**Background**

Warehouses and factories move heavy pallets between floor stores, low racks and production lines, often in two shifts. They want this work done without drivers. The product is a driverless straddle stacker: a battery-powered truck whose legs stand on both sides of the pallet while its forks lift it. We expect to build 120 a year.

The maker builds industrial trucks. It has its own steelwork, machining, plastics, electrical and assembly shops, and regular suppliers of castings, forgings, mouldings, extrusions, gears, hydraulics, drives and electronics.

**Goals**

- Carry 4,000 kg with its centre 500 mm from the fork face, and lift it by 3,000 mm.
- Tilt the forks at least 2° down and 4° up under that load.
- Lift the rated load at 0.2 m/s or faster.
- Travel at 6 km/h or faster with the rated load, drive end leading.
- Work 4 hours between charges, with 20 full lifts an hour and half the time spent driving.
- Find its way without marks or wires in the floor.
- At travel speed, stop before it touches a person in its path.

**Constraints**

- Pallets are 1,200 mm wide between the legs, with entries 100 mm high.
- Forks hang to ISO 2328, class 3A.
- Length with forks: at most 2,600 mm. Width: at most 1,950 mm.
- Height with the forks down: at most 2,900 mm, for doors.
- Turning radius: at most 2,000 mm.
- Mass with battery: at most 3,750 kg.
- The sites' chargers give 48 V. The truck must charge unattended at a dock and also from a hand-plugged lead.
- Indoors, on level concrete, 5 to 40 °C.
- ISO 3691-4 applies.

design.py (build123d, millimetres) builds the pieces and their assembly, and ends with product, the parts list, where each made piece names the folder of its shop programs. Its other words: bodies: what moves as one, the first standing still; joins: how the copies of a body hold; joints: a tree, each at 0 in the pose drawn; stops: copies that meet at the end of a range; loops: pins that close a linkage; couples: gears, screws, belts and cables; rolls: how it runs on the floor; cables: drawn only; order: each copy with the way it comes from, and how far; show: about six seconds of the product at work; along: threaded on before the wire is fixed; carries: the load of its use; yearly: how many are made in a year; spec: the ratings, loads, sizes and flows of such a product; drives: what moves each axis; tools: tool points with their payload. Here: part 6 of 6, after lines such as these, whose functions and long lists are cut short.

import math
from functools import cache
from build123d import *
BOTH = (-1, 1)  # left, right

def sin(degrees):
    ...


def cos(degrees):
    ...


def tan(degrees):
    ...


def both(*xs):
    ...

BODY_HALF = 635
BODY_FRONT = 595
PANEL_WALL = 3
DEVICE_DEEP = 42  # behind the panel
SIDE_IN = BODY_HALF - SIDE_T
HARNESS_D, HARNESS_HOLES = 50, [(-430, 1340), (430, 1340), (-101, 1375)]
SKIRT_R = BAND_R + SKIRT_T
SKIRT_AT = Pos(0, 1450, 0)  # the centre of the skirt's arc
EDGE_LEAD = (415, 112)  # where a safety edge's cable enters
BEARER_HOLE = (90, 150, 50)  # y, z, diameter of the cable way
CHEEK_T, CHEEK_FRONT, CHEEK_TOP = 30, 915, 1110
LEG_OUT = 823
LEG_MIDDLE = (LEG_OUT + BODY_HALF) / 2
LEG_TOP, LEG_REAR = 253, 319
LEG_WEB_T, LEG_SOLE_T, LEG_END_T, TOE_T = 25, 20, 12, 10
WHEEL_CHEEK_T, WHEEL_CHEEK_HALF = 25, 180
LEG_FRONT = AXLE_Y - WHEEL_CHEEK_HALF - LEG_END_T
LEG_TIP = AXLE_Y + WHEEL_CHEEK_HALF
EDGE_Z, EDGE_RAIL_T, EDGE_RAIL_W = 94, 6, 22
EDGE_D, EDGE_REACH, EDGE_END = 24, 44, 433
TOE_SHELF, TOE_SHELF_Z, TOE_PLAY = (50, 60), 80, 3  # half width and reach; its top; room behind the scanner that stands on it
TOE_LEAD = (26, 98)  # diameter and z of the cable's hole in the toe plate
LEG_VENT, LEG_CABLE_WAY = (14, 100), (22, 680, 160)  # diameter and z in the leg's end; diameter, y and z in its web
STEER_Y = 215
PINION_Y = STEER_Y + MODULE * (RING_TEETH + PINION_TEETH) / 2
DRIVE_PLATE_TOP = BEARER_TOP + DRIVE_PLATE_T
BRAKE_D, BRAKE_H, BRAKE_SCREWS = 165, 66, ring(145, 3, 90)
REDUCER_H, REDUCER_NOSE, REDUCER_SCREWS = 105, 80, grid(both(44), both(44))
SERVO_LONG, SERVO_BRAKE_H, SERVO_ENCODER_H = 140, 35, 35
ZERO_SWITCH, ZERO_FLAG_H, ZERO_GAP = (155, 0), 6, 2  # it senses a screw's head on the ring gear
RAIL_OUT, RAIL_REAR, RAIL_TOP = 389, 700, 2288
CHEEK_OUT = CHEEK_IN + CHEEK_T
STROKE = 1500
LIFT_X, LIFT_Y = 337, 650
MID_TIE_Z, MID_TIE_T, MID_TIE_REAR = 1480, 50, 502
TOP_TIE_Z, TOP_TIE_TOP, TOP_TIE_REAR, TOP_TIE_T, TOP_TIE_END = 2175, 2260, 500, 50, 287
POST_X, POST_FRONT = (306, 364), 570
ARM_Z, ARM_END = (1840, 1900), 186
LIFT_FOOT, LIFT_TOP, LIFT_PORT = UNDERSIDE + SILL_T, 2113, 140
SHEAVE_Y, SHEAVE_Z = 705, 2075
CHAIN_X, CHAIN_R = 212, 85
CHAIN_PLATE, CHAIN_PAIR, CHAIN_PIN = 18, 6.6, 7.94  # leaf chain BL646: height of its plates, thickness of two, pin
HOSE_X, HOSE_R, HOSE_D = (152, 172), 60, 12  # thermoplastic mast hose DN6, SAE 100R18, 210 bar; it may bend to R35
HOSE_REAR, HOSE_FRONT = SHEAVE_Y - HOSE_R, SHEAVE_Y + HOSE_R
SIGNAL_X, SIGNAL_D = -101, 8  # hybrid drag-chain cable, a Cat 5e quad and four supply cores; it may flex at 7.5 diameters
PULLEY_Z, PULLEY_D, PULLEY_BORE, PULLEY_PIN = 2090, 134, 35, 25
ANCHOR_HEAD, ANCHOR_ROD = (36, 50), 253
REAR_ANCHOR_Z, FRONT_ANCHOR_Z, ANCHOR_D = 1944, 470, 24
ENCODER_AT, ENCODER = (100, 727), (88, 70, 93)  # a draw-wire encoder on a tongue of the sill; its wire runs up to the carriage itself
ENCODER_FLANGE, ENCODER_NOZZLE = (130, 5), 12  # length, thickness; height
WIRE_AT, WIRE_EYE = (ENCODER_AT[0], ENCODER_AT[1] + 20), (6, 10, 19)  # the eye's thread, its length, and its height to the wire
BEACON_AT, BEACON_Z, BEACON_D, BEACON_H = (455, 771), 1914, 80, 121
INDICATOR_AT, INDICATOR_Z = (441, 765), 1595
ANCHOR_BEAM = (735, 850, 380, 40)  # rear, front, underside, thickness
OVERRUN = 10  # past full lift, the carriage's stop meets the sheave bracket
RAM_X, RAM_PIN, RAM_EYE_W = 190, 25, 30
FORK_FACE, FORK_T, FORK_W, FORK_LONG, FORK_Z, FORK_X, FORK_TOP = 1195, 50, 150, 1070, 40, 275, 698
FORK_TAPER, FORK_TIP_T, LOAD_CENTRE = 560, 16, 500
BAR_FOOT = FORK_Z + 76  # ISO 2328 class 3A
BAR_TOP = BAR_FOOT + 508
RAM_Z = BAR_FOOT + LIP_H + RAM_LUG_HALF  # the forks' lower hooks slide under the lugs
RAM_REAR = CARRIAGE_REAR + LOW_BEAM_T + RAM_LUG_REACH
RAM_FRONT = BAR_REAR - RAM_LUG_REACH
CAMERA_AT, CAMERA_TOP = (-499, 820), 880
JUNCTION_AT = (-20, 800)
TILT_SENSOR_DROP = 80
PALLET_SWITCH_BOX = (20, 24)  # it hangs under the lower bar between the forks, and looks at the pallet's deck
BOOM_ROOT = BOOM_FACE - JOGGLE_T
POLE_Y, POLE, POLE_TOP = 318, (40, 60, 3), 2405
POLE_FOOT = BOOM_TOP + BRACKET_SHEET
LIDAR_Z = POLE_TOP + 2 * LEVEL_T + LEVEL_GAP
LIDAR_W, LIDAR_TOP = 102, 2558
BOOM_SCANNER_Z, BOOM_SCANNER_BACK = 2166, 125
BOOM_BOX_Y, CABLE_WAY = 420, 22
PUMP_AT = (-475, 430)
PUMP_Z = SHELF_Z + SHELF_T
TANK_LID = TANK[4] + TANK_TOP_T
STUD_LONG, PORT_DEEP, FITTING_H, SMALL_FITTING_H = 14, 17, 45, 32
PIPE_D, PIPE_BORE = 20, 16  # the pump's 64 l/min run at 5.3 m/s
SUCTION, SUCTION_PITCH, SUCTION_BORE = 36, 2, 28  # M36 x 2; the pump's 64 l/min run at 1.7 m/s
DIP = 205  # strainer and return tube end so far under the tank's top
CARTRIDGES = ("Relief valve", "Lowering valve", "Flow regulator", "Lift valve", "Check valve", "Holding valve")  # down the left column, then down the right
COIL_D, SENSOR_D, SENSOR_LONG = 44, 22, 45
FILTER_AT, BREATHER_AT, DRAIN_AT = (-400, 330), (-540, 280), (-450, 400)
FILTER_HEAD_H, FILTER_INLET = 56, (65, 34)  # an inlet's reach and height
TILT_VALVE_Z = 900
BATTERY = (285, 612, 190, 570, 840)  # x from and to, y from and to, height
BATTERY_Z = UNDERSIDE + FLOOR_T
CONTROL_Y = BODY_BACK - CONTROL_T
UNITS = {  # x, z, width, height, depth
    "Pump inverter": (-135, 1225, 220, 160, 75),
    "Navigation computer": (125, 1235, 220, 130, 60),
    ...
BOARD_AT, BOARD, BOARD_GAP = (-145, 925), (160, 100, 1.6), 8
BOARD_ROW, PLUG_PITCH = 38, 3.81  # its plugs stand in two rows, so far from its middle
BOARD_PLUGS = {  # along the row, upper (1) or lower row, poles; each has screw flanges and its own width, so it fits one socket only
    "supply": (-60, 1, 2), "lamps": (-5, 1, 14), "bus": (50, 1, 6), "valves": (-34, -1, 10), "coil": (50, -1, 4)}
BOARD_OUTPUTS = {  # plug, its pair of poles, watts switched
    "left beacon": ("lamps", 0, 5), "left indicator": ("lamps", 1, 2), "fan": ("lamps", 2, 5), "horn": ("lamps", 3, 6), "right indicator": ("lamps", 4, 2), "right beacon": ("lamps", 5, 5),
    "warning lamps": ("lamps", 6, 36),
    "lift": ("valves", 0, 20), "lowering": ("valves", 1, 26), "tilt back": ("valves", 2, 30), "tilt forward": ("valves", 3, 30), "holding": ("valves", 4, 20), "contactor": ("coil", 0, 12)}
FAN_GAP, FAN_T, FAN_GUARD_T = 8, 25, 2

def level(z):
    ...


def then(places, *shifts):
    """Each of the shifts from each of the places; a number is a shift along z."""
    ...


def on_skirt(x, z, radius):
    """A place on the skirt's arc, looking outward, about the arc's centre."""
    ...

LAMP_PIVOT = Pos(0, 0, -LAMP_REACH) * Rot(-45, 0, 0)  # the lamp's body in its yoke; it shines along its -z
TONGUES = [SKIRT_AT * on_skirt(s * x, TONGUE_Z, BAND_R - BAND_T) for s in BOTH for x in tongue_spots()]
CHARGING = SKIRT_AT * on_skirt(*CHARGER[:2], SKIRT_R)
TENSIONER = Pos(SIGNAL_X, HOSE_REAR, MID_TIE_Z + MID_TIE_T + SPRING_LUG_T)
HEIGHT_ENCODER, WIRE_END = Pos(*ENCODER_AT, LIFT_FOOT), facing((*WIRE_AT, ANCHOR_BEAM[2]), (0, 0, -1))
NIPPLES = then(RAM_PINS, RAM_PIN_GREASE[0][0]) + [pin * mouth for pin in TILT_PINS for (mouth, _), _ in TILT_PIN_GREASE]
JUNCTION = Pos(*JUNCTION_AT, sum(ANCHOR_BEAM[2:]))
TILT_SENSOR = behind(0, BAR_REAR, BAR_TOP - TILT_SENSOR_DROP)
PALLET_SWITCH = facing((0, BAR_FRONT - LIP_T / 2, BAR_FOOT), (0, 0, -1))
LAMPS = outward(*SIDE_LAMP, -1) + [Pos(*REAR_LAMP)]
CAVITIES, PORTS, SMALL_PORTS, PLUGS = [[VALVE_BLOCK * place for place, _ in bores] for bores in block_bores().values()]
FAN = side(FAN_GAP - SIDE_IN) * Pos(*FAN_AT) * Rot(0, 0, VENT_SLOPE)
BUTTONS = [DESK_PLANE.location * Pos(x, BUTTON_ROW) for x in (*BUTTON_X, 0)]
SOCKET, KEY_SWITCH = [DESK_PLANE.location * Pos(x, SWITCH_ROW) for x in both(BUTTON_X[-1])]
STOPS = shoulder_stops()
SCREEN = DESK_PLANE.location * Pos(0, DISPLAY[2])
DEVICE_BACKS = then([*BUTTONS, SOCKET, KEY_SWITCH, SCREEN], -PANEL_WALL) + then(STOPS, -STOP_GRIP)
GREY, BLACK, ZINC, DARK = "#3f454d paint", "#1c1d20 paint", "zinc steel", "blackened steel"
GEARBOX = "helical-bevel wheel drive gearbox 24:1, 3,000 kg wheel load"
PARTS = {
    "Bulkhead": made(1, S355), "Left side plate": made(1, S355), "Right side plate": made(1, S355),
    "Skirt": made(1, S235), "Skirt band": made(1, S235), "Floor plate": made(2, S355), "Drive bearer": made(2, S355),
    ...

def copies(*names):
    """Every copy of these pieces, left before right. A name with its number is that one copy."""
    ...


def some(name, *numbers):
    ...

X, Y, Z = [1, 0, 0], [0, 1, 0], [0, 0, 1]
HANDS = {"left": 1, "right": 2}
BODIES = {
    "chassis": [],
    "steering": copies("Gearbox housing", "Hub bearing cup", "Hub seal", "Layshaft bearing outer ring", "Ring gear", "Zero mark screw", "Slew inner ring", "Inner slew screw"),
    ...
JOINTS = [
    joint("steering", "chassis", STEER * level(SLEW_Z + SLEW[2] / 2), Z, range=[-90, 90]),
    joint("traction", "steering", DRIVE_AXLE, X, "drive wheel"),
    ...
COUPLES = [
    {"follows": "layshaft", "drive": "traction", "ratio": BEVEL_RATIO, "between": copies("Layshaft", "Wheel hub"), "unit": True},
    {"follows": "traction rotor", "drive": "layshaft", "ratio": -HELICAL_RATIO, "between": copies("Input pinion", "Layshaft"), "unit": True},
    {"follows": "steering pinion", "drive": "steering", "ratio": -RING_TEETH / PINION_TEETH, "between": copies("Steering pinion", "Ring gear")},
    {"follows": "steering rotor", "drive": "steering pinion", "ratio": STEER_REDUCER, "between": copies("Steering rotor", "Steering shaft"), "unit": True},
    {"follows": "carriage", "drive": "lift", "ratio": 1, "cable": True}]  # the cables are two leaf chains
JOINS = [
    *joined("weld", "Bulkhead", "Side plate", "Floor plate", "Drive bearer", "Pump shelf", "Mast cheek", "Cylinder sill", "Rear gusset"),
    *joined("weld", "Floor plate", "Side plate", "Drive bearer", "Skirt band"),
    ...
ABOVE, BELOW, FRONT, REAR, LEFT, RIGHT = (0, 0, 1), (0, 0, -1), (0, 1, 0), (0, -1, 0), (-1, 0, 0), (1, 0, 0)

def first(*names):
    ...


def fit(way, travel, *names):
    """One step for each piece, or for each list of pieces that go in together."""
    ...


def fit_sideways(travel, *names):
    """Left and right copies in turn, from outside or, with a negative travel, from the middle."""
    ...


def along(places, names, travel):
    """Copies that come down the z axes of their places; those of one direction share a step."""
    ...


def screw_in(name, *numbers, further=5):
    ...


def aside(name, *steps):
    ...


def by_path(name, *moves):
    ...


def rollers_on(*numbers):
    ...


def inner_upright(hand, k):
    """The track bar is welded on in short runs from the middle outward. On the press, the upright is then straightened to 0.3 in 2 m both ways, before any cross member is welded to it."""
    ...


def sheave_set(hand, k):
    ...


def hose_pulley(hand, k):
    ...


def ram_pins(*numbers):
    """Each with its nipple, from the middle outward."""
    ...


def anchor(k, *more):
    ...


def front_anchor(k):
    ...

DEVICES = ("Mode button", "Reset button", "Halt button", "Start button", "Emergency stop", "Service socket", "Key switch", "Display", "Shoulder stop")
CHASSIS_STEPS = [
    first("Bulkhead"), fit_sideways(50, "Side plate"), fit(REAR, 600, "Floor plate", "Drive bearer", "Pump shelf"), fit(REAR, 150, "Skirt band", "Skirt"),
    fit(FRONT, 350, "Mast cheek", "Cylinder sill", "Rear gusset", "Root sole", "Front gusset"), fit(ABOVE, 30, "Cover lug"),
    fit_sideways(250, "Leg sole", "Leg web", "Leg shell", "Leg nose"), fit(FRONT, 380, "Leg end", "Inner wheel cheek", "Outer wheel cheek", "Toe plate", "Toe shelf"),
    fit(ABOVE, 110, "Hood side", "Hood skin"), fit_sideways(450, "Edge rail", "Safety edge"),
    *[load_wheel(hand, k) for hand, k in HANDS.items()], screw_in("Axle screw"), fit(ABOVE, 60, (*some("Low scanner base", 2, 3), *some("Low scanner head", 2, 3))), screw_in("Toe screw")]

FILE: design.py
DRIVE_STEPS = [
    aside("drive wheel", first("Drive rim"), fit(LEFT, 150, "Drive tyre")),
    aside("drive",
          first(*[name for name, (_, part) in PARTS.items() if part.get("bought") == GEARBOX]), fit(LEFT, 130, "@drive wheel"), screw_in("Wheel bolt"),
          fit(ABOVE, 50, "Ring gear"), screw_in("Zero mark screw"), fit(ABOVE, 50, ("Slew outer ring", "Slew inner ring")), screw_in("Inner slew screw"), fit(ABOVE, 50, "Drive plate"), screw_in("Outer slew screw"),
          fit(ABOVE, 100, "Zero switch", "Zero switch nut"), fit(ABOVE, 130, ("Traction stator", "Traction rotor")), screw_in("Motor screw"),
          fit(ABOVE, 100, ("Brake body", "Brake disc")), screw_in("Brake screw"), fit(ABOVE, 40, "Motor encoder"), screw_in("Encoder screw"),
          fit(ABOVE, 520, ("Steering reducer", "Steering motor", "Steering rotor", "Steering shaft")), screw_in("Reducer screw", further=400),
          fit(BELOW, 70, "Steering pinion", "Pinion washer"), screw_in("Pinion screw"), fit(REAR, 200, "Rear gear guard"), fit(FRONT, 280, "Front gear guard"), screw_in("Guard screw")),
    by_path("@drive", (0, 0, 200), (0, -600, 0)), screw_in("Drive plate screw")]
HYDRAULIC_STEPS = [
    aside("tank", first("Tank flange"), fit(RIGHT, 30, "Tank wrapper", "Tank end"), fit(ABOVE, 50, "Tank top"), fit(BELOW, 20, "Drain boss", "Drain plug"), fit(ABOVE, DIP + 15, "Return fitting", "Suction strainer")),
    fit(REAR, 620, "@tank"), screw_in("Tank screw"),
    aside("valves", first("Valve block"), along(CAVITIES, copies(*CARTRIDGES), 70), along(PLUGS, copies("Screw plug"), 20), along(PORTS + SMALL_PORTS, copies("Pipe fitting", "Tilt feed fitting", "Pressure sensor"), 20)),
    fit(REAR, 600, "@valves"), screw_in("Valve block screw"), fit(ABOVE, 20, "Oil filter", "Breather"),
    aside("pump", first("Pump motor"), fit(BELOW, 30, "Gear pump"), screw_in("Gear pump screw")), by_path("@pump", (0, 0, 170), (0, -600, 0)), screw_in("Pump screw"),
    fit(RIGHT, 20, "Fan spacer", "Fan guard-1", "Fan", "Fan guard-2"), screw_in("Fan screw")]
ELECTRIC_STEPS = [
    fit(REAR, 25, "Harness grommet"),
    aside("controls", first("Control plate"), fit(REAR, 20, tuple(UNITS)), screw_in("Unit screw"), fit(REAR, 20, "Board spacer", "Output board"), screw_in("Board screw")),
    by_path("@controls", (24, 0, 0), (0, -600, 0)), screw_in("Control plate screw"),
    fit(Plane(CHARGING).z_dir, 30, ("Charging block", "Charging pads", "Pilot pad")), screw_in("Contact screw"), screw_in("Charging block screw"),
    fit(REAR, 60, ("Low scanner base-1", "Low scanner head-1")), screw_in("Low scanner screw"),
    fit(FRONT, 30, "Tilt valve"), screw_in("Tilt valve screw"), fit(ABOVE, 30, "Pipe tee"), screw_in("Tee screw"), fit(FRONT, 90, "Height encoder"), screw_in("Height encoder screw")]
MAST_STEPS = [
    *[inner_upright(hand, k) for hand, k in HANDS.items()],
    aside("inner mast", first("Head beam"), fit(ABOVE, 50, "Head rib"), fit(BELOW, 100, "Sheave bracket"), fit_sideways(-40, "Sheave pin"), fit(BELOW, 50, "Head gusset", "Hanger block"),
          fit(LEFT, 80, "@left upright"), fit(RIGHT, 80, "@right upright"), fit(REAR, 50, "Inner tie"), fit(RIGHT, 20, "Sensor tab"), rollers_on(3, 4)),
    aside("carriage", first("Anchor beam"), fit_sideways(50, "Carriage plate"), fit(FRONT, 200, "Top beam"), fit(BELOW, 120, "Low beam"), fit(FRONT, 50, some("Ram lug", 1, 2, 3, 4)),
          rollers_on(5, 6, 7, 8), fit(BELOW, 15, "Wire eye"), fit(ABOVE, 30, "Junction box"), screw_in("Junction screw"), fit(REAR, 50, "Carriage hose clamp"), screw_in("Carriage clamp screw"), front_anchor(1), front_anchor(2)),
    aside("mast", first("Mid tie"), fit(FRONT, 200, "Outer rail"), fit(REAR, 400, "Upper tie"), fit(REAR, 60, "Top bar"), fit_sideways(-20, "Hose tab"), fit_sideways(30, "Clamp pad", "Clamp arm", "Cable lug"), fit(FRONT, 20, "Slide pad"), rollers_on(1, 2),
          anchor(1), anchor(2), fit(FRONT, 20, "Anchor set screw"), fit(BELOW, 2300, "@inner mast"), fit(FRONT, 30, "Hose clamp"), screw_in("Hose clamp screw"),
          *[sheave_set(hand, k) for hand, k in HANDS.items()], aside("left hanger", first("Pin hanger-1"), fit(LEFT, 20, "Hose keeper")), fit(FRONT, 120, "@left hanger", "Pin hanger-2"), screw_in("Hanger screw"),
          *[hose_pulley(hand, k) for hand, k in HANDS.items()], screw_in("Pulley screw"),
          fit(RIGHT, 30, "Cable pulley sleeve", "Cable pulley", "Pulley washer"), screw_in("Long pulley screw"), fit(BELOW, 800, "@carriage")),
    fit(ABOVE, 60, *zip(copies("Lift barrel"), copies("Lift rod"), copies("Rod head"))), fit(ABOVE, 520, "Cylinder clamp"),
    fit(ABOVE, 2200, "@mast"), fit(ABOVE, 90, "Mast pin shims"), fit_sideways(60, "Mast pin"), screw_in("Mast pin screw"), fit(REAR, 70, "Mast bolt shims"), screw_in("Mast bolt"), screw_in("Rod screw"), screw_in("Clamp screw"),
    fit_sideways(450, "Gusset cover"), screw_in("Gusset screw"),
    aside("tensioner", first("Tensioner lug"), fit(ABOVE, 20, ("Cable tensioner", "Cable grip")), screw_in("Tensioner screw")), by_path("@tensioner", (0, 0, 15), (0, -200, 0)), screw_in("Lug screw"),
    aside("tie plate", first("Tie plate"), fit(REAR, 20, "Tie pad")), fit(REAR, 20, "@tie plate"), screw_in("Tie plate screw"),
    fit_sideways(30, "Beacon bracket", "Indicator bracket"), screw_in("Bracket screw"), fit(ABOVE, 20, ("Beacon base", "Beacon lens")), fit(BELOW, 20, "Beacon nut"),
    fit(ABOVE, 20, ("Indicator body", "Indicator lens")), fit(BELOW, 20, "Indicator nut")]
FORK_STEPS = [
    aside("fork frame", first("Lower fork bar"), fit(ABOVE, 30, "Stile", "Upper fork bar"), fit(REAR, 30, "Tilt lug", some("Ram lug", 5, 6, 7, 8)), fit_sideways(-40, some("Tilt bush", 1, 2)), fit_sideways(40, some("Tilt bush", 3, 4)),
          fit(REAR, 20, "Tilt sensor"), fit(BELOW, 30, "Pallet switch"), screw_in("Sensor screw", 1, 2, 3, 4)),
    fit(FRONT, 100, ("Tilt barrel-1", "Tilt rod-1"), ("Tilt barrel-2", "Tilt rod-2")), ram_pins(1, 2),
    fit(FRONT, 200, "@fork frame"), fit_sideways(100, "Tilt pin"), screw_in("Tilt pin screw"), ram_pins(3, 4), screw_in("Keeper screw"), along(NIPPLES[4:], copies("Grease nipple")[4:], 10),
    fit_sideways(270, "Fork"), fit(ABOVE, 80, "Fork pin"), fit(FRONT, 80, "Tip sensor"),
    aside("backrest", first("Backrest hoop"), fit(FRONT, 70, "Backrest rail", "Backrest bar"), fit(REAR, 30, "Backrest post", "Camera bracket", "Camera visor"), fit(FRONT, 30, "Pallet camera"), screw_in("Sensor screw", 5, 6)),
    fit(ABOVE, 600, "@backrest"), screw_in("Backrest bolt")]
BOOM_STEPS = [
    aside("lidar", first("Lidar plate"), fit(ABOVE, 20, ("Lidar base", "Lidar body", "Lidar window", "Lidar top")), screw_in("Lidar screw"), screw_in("Levelling screw"), fit(BELOW, 55, "Levelling nut")),
    aside("boom", first("Boom plate"), fit(REAR, 30, "Boom pad", "Boom arm", "Boom guard"), fit(BELOW, 100, "Lamp post", "Lamp bridge"), fit(ABOVE, 80, "Boom saddle", "Pole", "Pole plate", "Boom distributor"), screw_in("Distributor screw"), fit(BELOW, 15, "Distributor nut"),
          fit(BELOW, 15, "Boom grommet"), fit(ABOVE, 15, "Pole grommet"),
          fit(BELOW, 120, "Boom scanner"), screw_in("Boom scanner screw"), fit(BELOW, 40, ("Lamp body-3", "Lamp lens-3")), screw_in("Rear lamp bolt"), fit(ABOVE, 30, "@lidar"), fit(BELOW, 15, "Levelling lock nut")),
    fit(REAR, 50, "@boom", "Lamp arm", "Boom shelf"), screw_in("Boom screw"), by_path("Boom root screw", (0, -35, 0), (0, 0, -120)), fit_sideways(30, ("Lamp body-1", "Lamp body-2", "Lamp lens-1", "Lamp lens-2")), screw_in("Lamp screw")]
COVER_STEPS = [
    along(then(TONGUES, Rot(180, 0, 0)), copies("Cover tongue"), 15), screw_in("Tongue screw"),
    by_path("Battery", (0, 0, 120), (0, -700, 0)), screw_in("Battery screw", further=450), fit(LEFT, 30, "Charging socket"), screw_in("Socket screw"),
    aside("cover", first("Red cover"), fit((0, 0.6, -0.8), 200, "Panel"), fit(REAR, 30, "Badge plate", "Lower trim"), fit(FRONT, 120, "Foot rail"), fit(BELOW, 60, "Head block"), fit(FRONT, 20, "Cover insert"),
          along([*BUTTONS, SOCKET, KEY_SWITCH, SCREEN, *STOPS], copies(*DEVICES), DEVICE_DEEP + 15), along(then(DEVICE_BACKS, Rot(180, 0, 0)), copies("Fixing ring"), DEVICE_DEEP + 5)),
    by_path("@cover", (0, 0, 22), (0, -700, 0)), screw_in("Cover screw")]

# ---------------------------------------------------------------- chains, hoses and cables
def way(body, *corners, bend=40):
    """Points and directions along a line through the corners, which are rounded."""
    points = [Vector(*c) for c in corners]
    legs = [b - a for a, b in zip(points, points[1:])]
    found = [(points[0], legs[0])]
    for k, (p, a, b) in enumerate(zip(points[1:], legs, legs[1:])):
        room = min(a.length / (2 if k else 1), b.length / (2 if k < len(legs) - 2 else 1))
        reach = min(bend * tan(a.get_angle(b) / 2), room - 0.5)
        found += [(p - a.normalized() * reach, a), (p + b.normalized() * reach, b)]
    return [[body, list(p), list(d.normalized())] for p, d in found + [(points[-1], legs[-1])]]


def cable(d, *through, finish="black rubber"):
    return {"d": d, "finish": finish, "through": [point for run in through for point in run]}


def lead(d, *corners, finish="black rubber"):
    return cable(d, way("chassis", *corners, bend=3.5 * d), finish=finish)


def pipe(d, *corners):
    """A bent steel pressure pipe."""
    return lead(d, *corners, finish=ZINC)


def over_sheave(x, z, radius):
    return [["inner mast", [x, SHEAVE_Y - radius * cos(a), z + radius * sin(a)], [0, sin(a), cos(a)]] for a in range(0, 181, 45)]


def plug(name, u=0, v=0, y=None):
    """A terminal of a unit on the control plate or, with y, the point straight behind it at that y."""
    x, z, _, _, deep = UNITS.get(name) or (*BOARD_AT, 0, 0, BOARD_GAP + BOARD[2] + 10)
    return x + u, y or CONTROL_Y - deep, z + v


def board_plug(name):
    """The middle of a plug on the output board, or an output's pair of poles in it."""
    socket, poles_at, _ = BOARD_OUTPUTS.get(name, (name, None, 0))
    along_row, row, poles = BOARD_PLUGS[socket]
    return "Output board", along_row + (0 if poles_at is None else (2 * poles_at + 1 - poles / 2) * PLUG_PITCH), row * BOARD_ROW


def leaving(name, u, v, y):
    return plug(name, u, v), plug(name, u, v, y)


def link(d, a, b, y, finish="black rubber"):
    return lead(d, *leaving(*a, y), *leaving(*b, y)[::-1], finish=finish)


def point(place, z):
    return tuple((place * level(z)).position)


RED_LEAD, ORANGE_LEAD, BUS = "red rubber", "orange rubber", "grey rubber"
SAFETY, COMPUTER = "Safety controller", "Navigation computer"
CHAIN_END = ANCHOR_HEAD[1] + 26
LANES = [  # the cables up each side of the mast: x in the harness hole, and x and y in the corner between lift cylinder, rail and the tie's heel
    (HARNESS_HOLES[1][0] + shift, LIFT_X + x, RAIL_REAR - y) for shift, x, y in ((14, 42, 5), (0, 30, 11), (7, 30.5, 4), (-7, 23, 4))]
INLET, LIFT_LINE, RETURN = [point(place, FITTING_H) for place in PORTS]
TILT_FEED = point(SMALL_PORTS[0], SMALL_FITTING_H)
SENSOR_PLUG = tuple((SMALL_PORTS[1] * level(SENSOR_LONG - 10)).position - Vector(0, SENSOR_D / 2, 0))
LID_PORT, FILTER_Z = TANK_LID + FITTING_H, TANK_LID + FILTER_INLET[1]
SERVO_ENCODER_Z = DRIVE_PLATE_TOP + REDUCER_H + SERVO_LONG + SERVO_BRAKE_H + SERVO_ENCODER_H / 2
BATTERY_TOP = BATTERY_Z + BATTERY[4]
BOX_TOP = POLE_FOOT + 7
_, (_, HARNESS_Z), (_, SIGNAL_Z) = HARNESS_HOLES


def through_harness(s, x, name, u, v):
    return [*leaving(name, u, v, 470), (s * 190, 470, HARNESS_Z - 60), (s * 270, 470, HARNESS_Z), (s * x, 500, HARNESS_Z)]


def up_the_mast(s, lane, top, name, u, v):
    """From a unit through the bulkhead and up beside a lift cylinder."""
    hole, x, y = LANES[lane]
    return [*through_harness(s, hole, name, u, v), (s * hole, y - 10, HARNESS_Z), (s * x, y, MID_TIE_Z - 40), (s * x, y, top)]


def to_lamp(s, lane, name, at, z, reach):
    """Up the mast, and out to the rear of a lamp on the rail."""
    return lead(5, *up_the_mast(s, lane, z, *board_plug(name)), (s * at[0], LANES[lane][2], z), (s * at[0], at[1] - reach, z))


def to_toe(s):
    """Down the mast cheek into the leg's root, along the leg, over the wheel's inner cheek, down behind the toe plate and through it to the scanner."""
    (_, y, z), hole, inside, ledge = LEG_CABLE_WAY, HARNESS_HOLES[1][0] - 14, BODY_HALF + WHEEL_CHEEK_T + 3, LEG_TOP + 5
    rear, front, low = LEG_FRONT + LEG_END_T + 12, LEG_TIP - TOE_T - 3, TOE_LEAD[1]
    way_out = [(hole, BODY_FRONT + 30, HARNESS_Z), (CHEEK_OUT + 5, BODY_FRONT + 30, CHEEK_TOP + 30), (CHEEK_OUT + 5, BODY_FRONT + 30, z), (BODY_HALF - 40, y, z), (LEG_MIDDLE, y, z),
               (LEG_MIDDLE, LEG_FRONT - 60, LEG_VENT[1]), (LEG_MIDDLE, rear, LEG_VENT[1]), (inside, rear, LEG_VENT[1]), (inside, rear, ledge + 6), (inside - 10, rear + 30, ledge),
               (inside - 10, front - 30, ledge), (inside, front, ledge + 6), (inside, front, low), (LEG_MIDDLE, front, low), (LEG_MIDDLE, LEG_TIP + TOE_PLAY + 2, low)]
    return lead(4, *through_harness(s, hole, SAFETY, 20 * s, 40), *[(s * x, *rest) for x, *rest in way_out])


def through_bulkhead(name, u, v, shift):
    x = SIGNAL_X + shift
    return [*leaving(name, u, v, 380), (x, 380, SIGNAL_Z - 25), (x, 500, SIGNAL_Z)]


def from_cover(back, name, u, v):
    """From a device in the cover to its unit. The loop of slack that lets the cover come off is left undrawn"""
    return lead(5, point(back, -DEVICE_DEEP), point(back, -75), (back.position.X * 0.6, 340, 1200 + 110 * (abs(back.position.X) > 400)), *leaving(name, u, v, 385)[::-1])


def into_boom(s, lane, x, name, u, v):
    """Up the mast, round the lift rod, along the front of the post and under the top bar."""
    z, outside_rod, past_post = TOP_TIE_Z - 8 * (5 - lane), RAIL_OUT - 6, POST_FRONT + 20
    return [*up_the_mast(s, lane, z - 50, name, u, v), (s * outside_rod, LIFT_Y + 20, z), (s * outside_rod, LIFT_Y - 30, z), (s * 350, past_post, z), (x, past_post, z), (x, BOOM_ROOT - 25, z)]


def to_coil(output, name, y):
    x, _, z = CAVITIES[CARTRIDGES.index(name)].position
    return lead(5, *leaving(*board_plug(output), y), (-265, y, z + COIL_D / 2 + 8), (x + COIL_D / 2 + 10, y, z + COIL_D / 2 + 6), (x + COIL_D / 2 * cos(45), y, z + COIL_D / 2 * sin(45)))


def to_fork_frame(u, *corners):
    x, y, z = JUNCTION.position
    return cable(5, way("carriage", (x + u, y + 25, z + 18), (x + u, y + 70, z + 18)), way("fork frame", *corners, bend=20))


CHAINS = [  # each leaf chain is drawn as two round strands side by side
    cable(CHAIN_PLATE, [["chassis", [x, SHEAVE_Y - CHAIN_R, REAR_ANCHOR_Z + CHAIN_END], Z]], over_sheave(x, SHEAVE_Z, CHAIN_R),
          [["carriage", [x, SHEAVE_Y + CHAIN_R, FRONT_ANCHOR_Z + CHAIN_END], list(BELOW)]], finish=DARK)
    for x in both(CHAIN_X - CHAIN_PLATE / 2, CHAIN_X + CHAIN_PLATE / 2)]
HOSES = [
    *[cable(HOSE_D, way("chassis", (s * 85, HOSE_REAR, TILT_VALVE_Z + v), (s * x, HOSE_REAR, TILT_VALVE_Z + v), (s * x, HOSE_REAR, ARM_Z[1]), bend=60), over_sheave(s * x, PULLEY_Z, HOSE_R),
            way("carriage", (s * x, HOSE_FRONT, ANCHOR_BEAM[2] + 60), (s * x, HOSE_FRONT, z), (s * RAM_X, y, z), (s * RAM_X, y, RAM_Z + 58), bend=55))
      for s in BOTH for x, v, y, z in zip(HOSE_X, (22, -22), (RAM_REAR + 60, RAM_REAR + 125), (285, 315))],
    lead(SUCTION + 6, (*PUMP_AT, LID_PORT), (*PUMP_AT, PUMP_Z - 160))]
PIPES = [
    pipe(PIPE_D, (PUMP_AT[0], PUMP_AT[1] - 85, PUMP_Z - 85), (PUMP_AT[0], 280, PUMP_Z - 85), (-598, 280, INLET[2]), (-598, *INLET[1:]), INLET),
    pipe(PIPE_D, RETURN, (-530, *RETURN[1:]), (-530, RETURN[1], FILTER_Z), (FILTER_AT[0], RETURN[1], FILTER_Z), (FILTER_AT[0], FILTER_AT[1] + FILTER_INLET[0], FILTER_Z)),
    pipe(PIPE_D, LIFT_LINE, (*LIFT_LINE[:2], 576), (0, 538, 576), (0, 538, LIFT_PORT), (0, LIFT_Y - 48, LIFT_PORT)),
    *[pipe(15, (s * 62, LIFT_Y - 6, LIFT_PORT), (s * (LIFT_X - 65), LIFT_Y, LIFT_PORT)) for s in BOTH],
    pipe(12, TILT_FEED, (-208, *TILT_FEED[1:]), (-208, TILT_FEED[1], 635), (-20, 515, 635), (-20, 515, 205), (-20, HOSE_REAR, 205), (-20, HOSE_REAR, TILT_VALVE_Z - 75)),
    pipe(12, (20, HOSE_REAR, TILT_VALVE_Z - 75), (20, HOSE_REAR, 205), (20, 497, 205), (20, 497, FILTER_Z), (-270, 490, FILTER_Z), (-270, FILTER_AT[1], FILTER_Z), (FILTER_AT[0] + FILTER_INLET[0], FILTER_AT[1], FILTER_Z))]

# Supply rails
#   48 V, 404 Ah battery: plug, main fuse 750 A, contactor 800 A (two leads of 120 mm2). Lifting at full rating draws 475 A, driving 195 A and steering 25 A.
#     Behind the contactor: the pump inverter (own fuse 500 A, 150 mm2; 650 A peak, three phases of 70 mm2), the traction inverter (own fuse 300 A, 70 mm2;
#     450 A peak, three phases of 50 mm2) and, through an 80 A fuse, the steering drive (16 mm2; one cable to its motor and brake, one to its encoder).
#     Ahead of the contactor, through a 15 A fuse: the converter and the key switch. The key turns the converter on and feeds both inverters' key inputs,
#     by which they precharge the DC link of all three drives. The contactor closes only once they report it charged.
#     The pads in the skirt (150 A) and the side socket (160 A) charge the battery; they are dead until its management unit has found a charger on their pilot leads.
#   24 V, converter, 15 A: the output board and, each through a 4 A fuse in the fuse block, navigation computer, radio, safety controller and lidar, with all that hangs on them.
# Output board, fused 10 A: contactor coil, lift, holding and lowering cartridges, both tilt solenoids, fan, horn, beacons, indicators and warning lamps; 8.3 A with all on, 6.2 A at most in use.
#   It regulates the current of the lowering and tilt coils, which it reads on shunts.
# Traction inverter: the motor's encoder and its 48 V brake. Steering drive: the zero switch and the servo's brake.
# Safety controller: three stop buttons, push buttons, both safety edges, boom scanner, three low scanners, lift pressure, and the encoders of traction, steering and fork height;
#   by Ethernet from the carriage, fork-tip sensors and pallet switch.
#   It sizes the skirt scanner's field to speed and angle; the boom scanner adds to that for what overhangs it. It allows 0.3 m/s with the forks raised or leading,
#   when the scanners at the leg tips watch the full width to 1.5 m ahead of the forks, or to just short of the pallet that it comes to take, for a stop of 60 mm.
#   If anything but the forks or a pallet breaks their field between the legs at standstill, it waits for a reset.
#   A flank may swing over ground that the skirt scanner has not just cleared at 0.1 m/s, which stops within 14 of the edge's 22 of rubber.
#   The lift pressure is 137 bar at the rated load, 19 with empty forks and 5 on slack chains. Under 12 bar, or if the forks stand still while the lowering valve is open,
#   it shuts both poppets and bars travel until the chains are taut again; it also refuses an overload.
#   Its two channels enable the output board, both inverters and the steering drive, so that a stop drops the contactor, shuts the valves and lets both brakes fall in.
#   It reads the board's two force-guided relays and the contactor's mirror contact back before each start.
# Navigation computer: CAN to all drives, board, safety controller and the battery's management unit, which holds the truck while a charger is on; display, service socket.
# Ethernet, from the radio switch: computer, safety controller, lidar (with a supply lead of its own from its fuse), and by the hybrid cable over the mast
#   the carriage's junction box, which passes it on to the camera and reads tilt sensor, pallet switch and fork-tip sensors.
# Power leads are single cores, the others have several. Each ends in a lug or a plug and is tied down every 300 mm; lugs, plugs and ties are left undrawn
POWER = [
    *[lead(19, (325, y, BATTERY_TOP + 30), (325, y, 1060 + v), *leaving("Main fuse", 32, v, y)[::-1], finish=RED_LEAD) for y, v in ((450, -10), (425, 10))],
    *[link(19, ("Main fuse", -22, v), ("Contactor", -15, v), 425, RED_LEAD) for v in both(10)],
    link(15, ("Contactor", 12, -20), ("Traction inverter", -60, 60), 400, RED_LEAD), link(21, ("Contactor", 12, 18), ("Pump inverter", 75, -40), 395, RED_LEAD),
    lead(15, (370, 400, BATTERY_TOP + 30), (370, 400, 1030), (200, 370, 1010), (200, 420, 830), plug("Traction inverter", 75, 60)),
    lead(21, (370, 440, BATTERY_TOP + 30), (370, 440, 1130), (150, 355, 1150), *leaving("Pump inverter", 35, -40, 355)[::-1]),
    *[link(5, ("Converter", u, 25), to, y, RED_LEAD) for u, to, y in ((-28, ("Pump inverter", -15, -40), 470), (-16, ("Traction inverter", -75, 35), 474))],
    link(8, ("Contactor", 20, 0), ("Branch fuses", -28, -8), 450, RED_LEAD), link(8, ("Branch fuses", -8, -8), ("Steering drive", 15, 40), 410, RED_LEAD), link(8, ("Traction inverter", 50, 62), ("Steering drive", 30, 40), 462),
    link(5, ("Main fuse", -5, 8), ("Branch fuses", 28, -8), 490, RED_LEAD), link(5, ("Branch fuses", 28, 8), ("Converter", 40, 25), 455, RED_LEAD), link(5, ("Converter", 10, 25), ("Pump inverter", 10, -40), 465),
    *[lead(13, plug("Traction inverter", 5, v), (130, STEER_Y + 55, plug("Traction inverter", 5, v)[2]), finish=ORANGE_LEAD) for v in (-40, -15, 10)],
    *[lead(15, *leaving("Pump inverter", -75, v, PUMP_AT[1]), (PUMP_AT[0] + 160, *plug("Pump inverter", -75, v, PUMP_AT[1])[1:]), finish=ORANGE_LEAD) for v in (-43, -18, 7)],
    lead(10, *leaving("Steering drive", 0, -25, PINION_Y + 49), (-18, PINION_Y + 49, 740), finish=ORANGE_LEAD),
    *[lead(11, point(CHARGING * Pos(0, v), 0), point(CHARGING * Pos(0, v), -70), (205, BEARER_HOLE[0], BEARER_HOLE[1] + v), (340 + 2 * v, BEARER_HOLE[0], BEARER_HOLE[1] + v), (340 + 2 * v, 160, 1010),
           (492 + 2 * v, 255, 1010), (492 + 2 * v, 255, BATTERY_TOP + 20), finish=finish) for v, finish in ((-6, RED_LEAD), (6, "black rubber"))],
    *[lead(11, (SIDE_IN - 40, y, 1010), (492, y, 1010), (492, y, BATTERY_TOP + 20), finish=finish) for y, finish in ((335, RED_LEAD), (375, "black rubber"))]]
CONTROL = [
    link(7, ("Converter", -40, -25), board_plug("supply"), 480), link(7, ("Converter", 10, -25), ("Branch fuses", -34, 9), 488),
    *[link(7, ("Branch fuses", *fuse), to, y) for fuse, to, y in (((10, -8), (SAFETY, -35, 30), 484), ((2, 9), ("Radio switch", 0, 30), 480), ((-22, 9), (COMPUTER, -70, -45), 480))],
    *[link(6, a, b, y, BUS) for a, b, y in (
        ((COMPUTER, -70, 10), ("Pump inverter", 75, 20), 460), ((COMPUTER, 70, -45), ("Radio switch", 25, 30), 475), ((COMPUTER, -30, -45), (SAFETY, 30, 30), 447),
        ((SAFETY, 30, -30), ("Traction inverter", -30, 62), 462), ((SAFETY, -35, -30), ("Steering drive", 0, 40), 480), ((SAFETY, -35, 0), board_plug("bus"), 485),
        ((SAFETY, 0, 30), ("Pump inverter", 55, -10), 415), ((SAFETY, 38, 5), ("Radio switch", -25, 5), 482))],
    link(6, board_plug("coil"), ("Contactor", -15, -26), 440), link(4, board_plug("horn"), ("Horn", 0, 15), 490),
    lead(6, (335, 400, BATTERY_TOP + 30), (335, 400, 1225), *leaving(COMPUTER, 80, -10, 400)[::-1], finish=BUS),
    lead(4, point(CHARGING * Pos(9, 0), 0), point(CHARGING * Pos(9, 0), -80), (205, BEARER_HOLE[0] + 12, BEARER_HOLE[1]), (375, BEARER_HOLE[0] + 12, BEARER_HOLE[1]), (375, 165, 995),
         (492, 290, 995), (492, 290, BATTERY_TOP + 20), finish=BUS),
    lead(4, (SIDE_IN - 40, 355, 1020), (510, 355, 1020), (510, 355, BATTERY_TOP + 20), finish=BUS),
    lead(6, *leaving("Steering drive", 30, 18, PINION_Y), (-70, PINION_Y, SERVO_ENCODER_Z), (-36, PINION_Y, SERVO_ENCODER_Z), finish=BUS),
    lead(6, *leaving(SAFETY, 20, -38, PINION_Y), (70, PINION_Y, SERVO_ENCODER_Z), (36, PINION_Y, SERVO_ENCODER_Z), finish=BUS),
    lead(6, *leaving(SAFETY, 38, -10, STEER_Y), (29, STEER_Y, 905), finish=BUS),
    lead(5, *leaving("Steering drive", -30, -35, 480), (-100, 484, 560), (ZERO_SWITCH[0], 480, 580), (ZERO_SWITCH[0], STEER_Y, 580), (ZERO_SWITCH[0], STEER_Y, DRIVE_PLATE_TOP + 20)),
    lead(6, *leaving("Traction inverter", 0, 40, 350), (0, 320, 905), (0, STEER_Y + 29, 905), finish=BUS),
    lead(6, *leaving("Traction inverter", 20, 40, 350), (140, STEER_Y, 855), (BRAKE_D / 2, STEER_Y, 855)),
    to_coil("lift", "Lift valve", 444), to_coil("lowering", "Lowering valve", 418), to_coil("holding", "Holding valve", 432),
    lead(5, *leaving(SAFETY, -15, -38, 452), (-100, 452, 850), (SENSOR_PLUG[0], 452, SENSOR_PLUG[2]), SENSOR_PLUG, finish=BUS),
    lead(4, *leaving(*board_plug("fan"), 500), (-260, 400, 930), (-310, 365, 860), (-570, 365, 860), (-575, 405, 805), tuple((FAN * Pos(0, 85, FAN_T / 2)).position), tuple((FAN * Pos(0, 60, FAN_T / 2)).position)),
    *[from_cover(place, SAFETY, 8 * k - 28, 12) for k, place in enumerate(DEVICE_BACKS[:len(BUTTONS)] + DEVICE_BACKS[-len(STOPS):])],
    *[from_cover(place * level(-PANEL_WALL), *to) for place, to in ((KEY_SWITCH, ("Converter", -40, 25)), (SOCKET, (COMPUTER, -20, 10)), (SCREEN, (COMPUTER, -50, 10)))],
    *[lead(4, (s * 440, 6, EDGE_Z + EDGE_D / 2), (s * 440, 2, 124), point(SKIRT_AT * on_skirt(s * EDGE_LEAD[0], EDGE_LEAD[1], SKIRT_R), 22), point(SKIRT_AT * on_skirt(s * EDGE_LEAD[0], EDGE_LEAD[1], SKIRT_R), -70),
           (s * 300, 120, 600), (s * 200, 340, 880), *leaving(SAFETY, 10 * s, -15, 440)[::-1]) for s in BOTH],
    *[to_toe(s) for s in BOTH],
    lead(4, (0, -2, 115), (0, 12, 115), (0, 8, 520), (-170, 110, 700), (-170, 330, 900), *leaving(SAFETY, -22, -15, 440)[::-1], finish=BUS)]
MAST_CABLES = [
    *[to_lamp(s, 0, f"{hand} indicator", INDICATOR_AT, INDICATOR_Z + 50, 37) for s, hand in zip(BOTH, HANDS)],
    *[to_lamp(s, 1, f"{hand} beacon", BEACON_AT, BEACON_Z + 10, 38) for s, hand in zip(BOTH, HANDS)],
    *[lead(d, *into_boom(1, lane, x, *source), (x, POLE_Y + 50, 2205), (x / 6, POLE_Y + v, 2205), (x / 6, POLE_Y + v, LIDAR_Z), finish=finish)
      for d, lane, x, v, source, finish in ((6, 2, 24, 3, ("Radio switch", -8, 5), BUS), (5, 3, 12, -4, ("Branch fuses", -10, 9), "black rubber"))],
    lead(5, *into_boom(-1, 3, -20, *board_plug("warning lamps")), (4, BOOM_BOX_Y - 3, 2195), (4, BOOM_BOX_Y - 3, POLE_FOOT)),
    cable(6, way("chassis", *into_boom(-1, 2, -42, SAFETY, -22, 30), (-42, 420, 2205), (-42, 240, 2205), bend=21), [["boom scanner", [-42, BOOM_SCANNER_BACK, 2205], list(REAR)]]),
    lead(5, (-6, BOOM_BOX_Y + 4, POLE_FOOT), (-6, BOOM_BOX_Y + 4, 2222), (-30, 262, 2215), (-30, 262, 2150), point(LAMPS[2] * LAMP_PIVOT * Pos(-30, 0), 25)),
    *[lead(4, (s * 20, BOOM_BOX_Y, BOX_TOP), (s * 80, BOOM_BOX_Y, BOX_TOP), (s * 130, 478, 2246), (s * 296, 478, 2246), (s * 312, 432, 2252), point(LAMPS[k] * LAMP_PIVOT * Pos(-54 * s, 0), 25)) for k, s in enumerate(BOTH)],
    *[lead(5, *through_bulkhead(*board_plug(name), 12 * s), (SIGNAL_X + 12 * s, 625, SIGNAL_Z), (s * 80, 677, 1100), (s * 80, 677, TILT_VALVE_Z + 20)) for s, name in zip(BOTH, ("tilt back", "tilt forward"))],
    lead(6, *through_bulkhead(SAFETY, -35, 40, 5), (SIGNAL_X + 5, 618, SIGNAL_Z), (ENCODER_AT[0] + 10, 606, SIGNAL_Z - 60), (ENCODER_AT[0] + 10, 606, LIFT_FOOT + 70),
         (ENCODER_AT[0] + 10, ENCODER_AT[1] - ENCODER[1] / 2, LIFT_FOOT + 70), finish=BUS),
    cable(1, [["chassis", [*WIRE_AT, LIFT_FOOT + ENCODER[2] + ENCODER_NOZZLE], Z], ["carriage", list(point(WIRE_END, WIRE_EYE[2])), Z]], finish="steel"),
    cable(SIGNAL_D, way("chassis", *through_bulkhead("Radio switch", -25, 30, -4), (SIGNAL_X - 4, 688, SIGNAL_Z), (SIGNAL_X, 688, 1655), point(TENSIONER, 152), point(TENSIONER, 200)), over_sheave(SIGNAL_X, PULLEY_Z, HOSE_R),
          way("carriage", (SIGNAL_X, HOSE_FRONT, 520), (SIGNAL_X, HOSE_FRONT + 20, 436), (JUNCTION_AT[0] - 34, JUNCTION_AT[1], 436))),
    to_fork_frame(10, (0, 1020, 480), (0, 1050, BAR_TOP - TILT_SENSOR_DROP), point(TILT_SENSOR, 22)),
    to_fork_frame(18, (0, 1020, 360), (0, 1070, BAR_FOOT - 14), point(PALLET_SWITCH * Pos(0, PALLET_SWITCH_BOX[0] / 2), 14)),
    to_fork_frame(-10, (-60, 1020, 410), (CAMERA_AT[0], 1075, 410), (CAMERA_AT[0], 1075, CAMERA_AT[1] - 34)),
    *[to_fork_frame(26 * s, (s * 60, 1020, 330), (s * FORK_X, 1070, 260), (s * FORK_X, 1080, FORK_Z + 4), (s * FORK_X, FORK_FACE + FORK_LONG - FORK_TAPER, FORK_Z + 4), (s * FORK_X, FORK_FACE + FORK_LONG - 60, FORK_Z + 35)) for s in BOTH]]
CABLES = CHAINS + HOSES + PIPES + POWER + CONTROL + MAST_CABLES


def raised(height, **more):
    """The inner mast at this height; the chains and hoses turn their sheaves as it goes."""
    wheels = {"cable pulley": HOSE_R, **{f"{hand} {wheel}": radius for hand in HANDS for wheel, radius in (("sheave", CHAIN_R), ("hose pulley", HOSE_R))}}
    return {"lift": height, **{name: round(math.degrees(height / radius)) for name, radius in wheels.items()}, **more}

product = {
    "name": "Driverless straddle stacker, 4,000 kg",
    "yearly": 120,
    "pieces": {name: part if "bought" in part else {"folder": name.lower().replace(" ", "_"), **part} for name, (_, part) in PARTS.items()},
    "bodies": BODIES,
    "joins": JOINS,
    "joints": JOINTS,
    "stops": [{"joint": "lift", "at": at, "between": ["Lift rod-1", "Lift barrel-1"]} for at in (0, STROKE)]
    + [{"joint": "carriage", "at": STROKE + OVERRUN, "between": ["Carriage plate-1", "Sheave bracket-1"]}],
    "loops": [{"between": [f"{hand} tilt rod", "fork frame"], "at": [s * RAM_X, RAM_FRONT, RAM_Z], "axis": X} for hand, s in zip(HANDS, BOTH)],
    "couples": COUPLES,
    "rolls": {"along": Y, "wheels": [["traction", "Drive tyre-1"], ["left load wheel", "Load tyre-1"], ["right load wheel", "Load tyre-2"]], "driven_by": "traction"},
    "drives": [
        {"joint": "steering", "by": copies("Steering motor", "Steering rotor"), "rated": 580, "peak": 1400, "speed": 60, "brake": True},
        {"joint": "traction", "by": copies("Traction stator", "Traction rotor"), "rated": 680, "peak": 1750, "speed": 650, "brake": True, "with": "steering"},
        # The cylinders have no brakes: poppet valves that are shut without current hold the oil in them
        {"joint": "lift", "by": ["Lift barrel-1", "Lift rod-1"], "rated": 106000, "peak": 119000, "speed": 160, "brake": True},  # two 65 mm bores at 160 and 180 bar; 64 l/min take 20 kW
        {"joint": "tilt", "by": ["Tilt barrel-1", "Tilt rod-1"], "rated": 33000, "peak": 37000, "speed": 2, "brake": True}],  # two 63 mm bores, 336 mm under the pivot; their valve meters 4.4 l/min
    "tools": [{"on": "Fork-1", "at": [0, FORK_FACE + LOAD_CENTRE, FORK_Z + FORK_T], "payload_kg": 4000}],
    "carries": [{"on": copies("Fork"), "newtons": 39200}],
    "cables": CABLES,
    "order": [step for stage in (CHASSIS_STEPS, HYDRAULIC_STEPS, ELECTRIC_STEPS, DRIVE_STEPS, MAST_STEPS, FORK_STEPS, BOOM_STEPS, COVER_STEPS) for run in stage for step in run],
    "show": [
        {"move": {"traction": -200}, "seconds": 1.2}, {"move": raised(100, tilt=4), "seconds": 0.8}, {"move": {"traction": 0}, "seconds": 1}, {"move": {"steering": 60}, "seconds": 0.6},
        {"move": {"steering": 0}, "seconds": 0.6}, {"move": raised(STROKE, tilt=0), "seconds": 2}, {"move": raised(0), "seconds": 1.5}],
    "spec": {"grams": 3400000, "volts": 48,
             "size": [2 * (LEG_OUT + EDGE_REACH), 2313, LIDAR_TOP],
             "flows": [{"of": "oil", "bar": 180, "in": list(point(PORTS[0], FITTING_H - 3)), "out": list(point(SMALL_PORTS[0], SMALL_FITTING_H - 3))}]}}
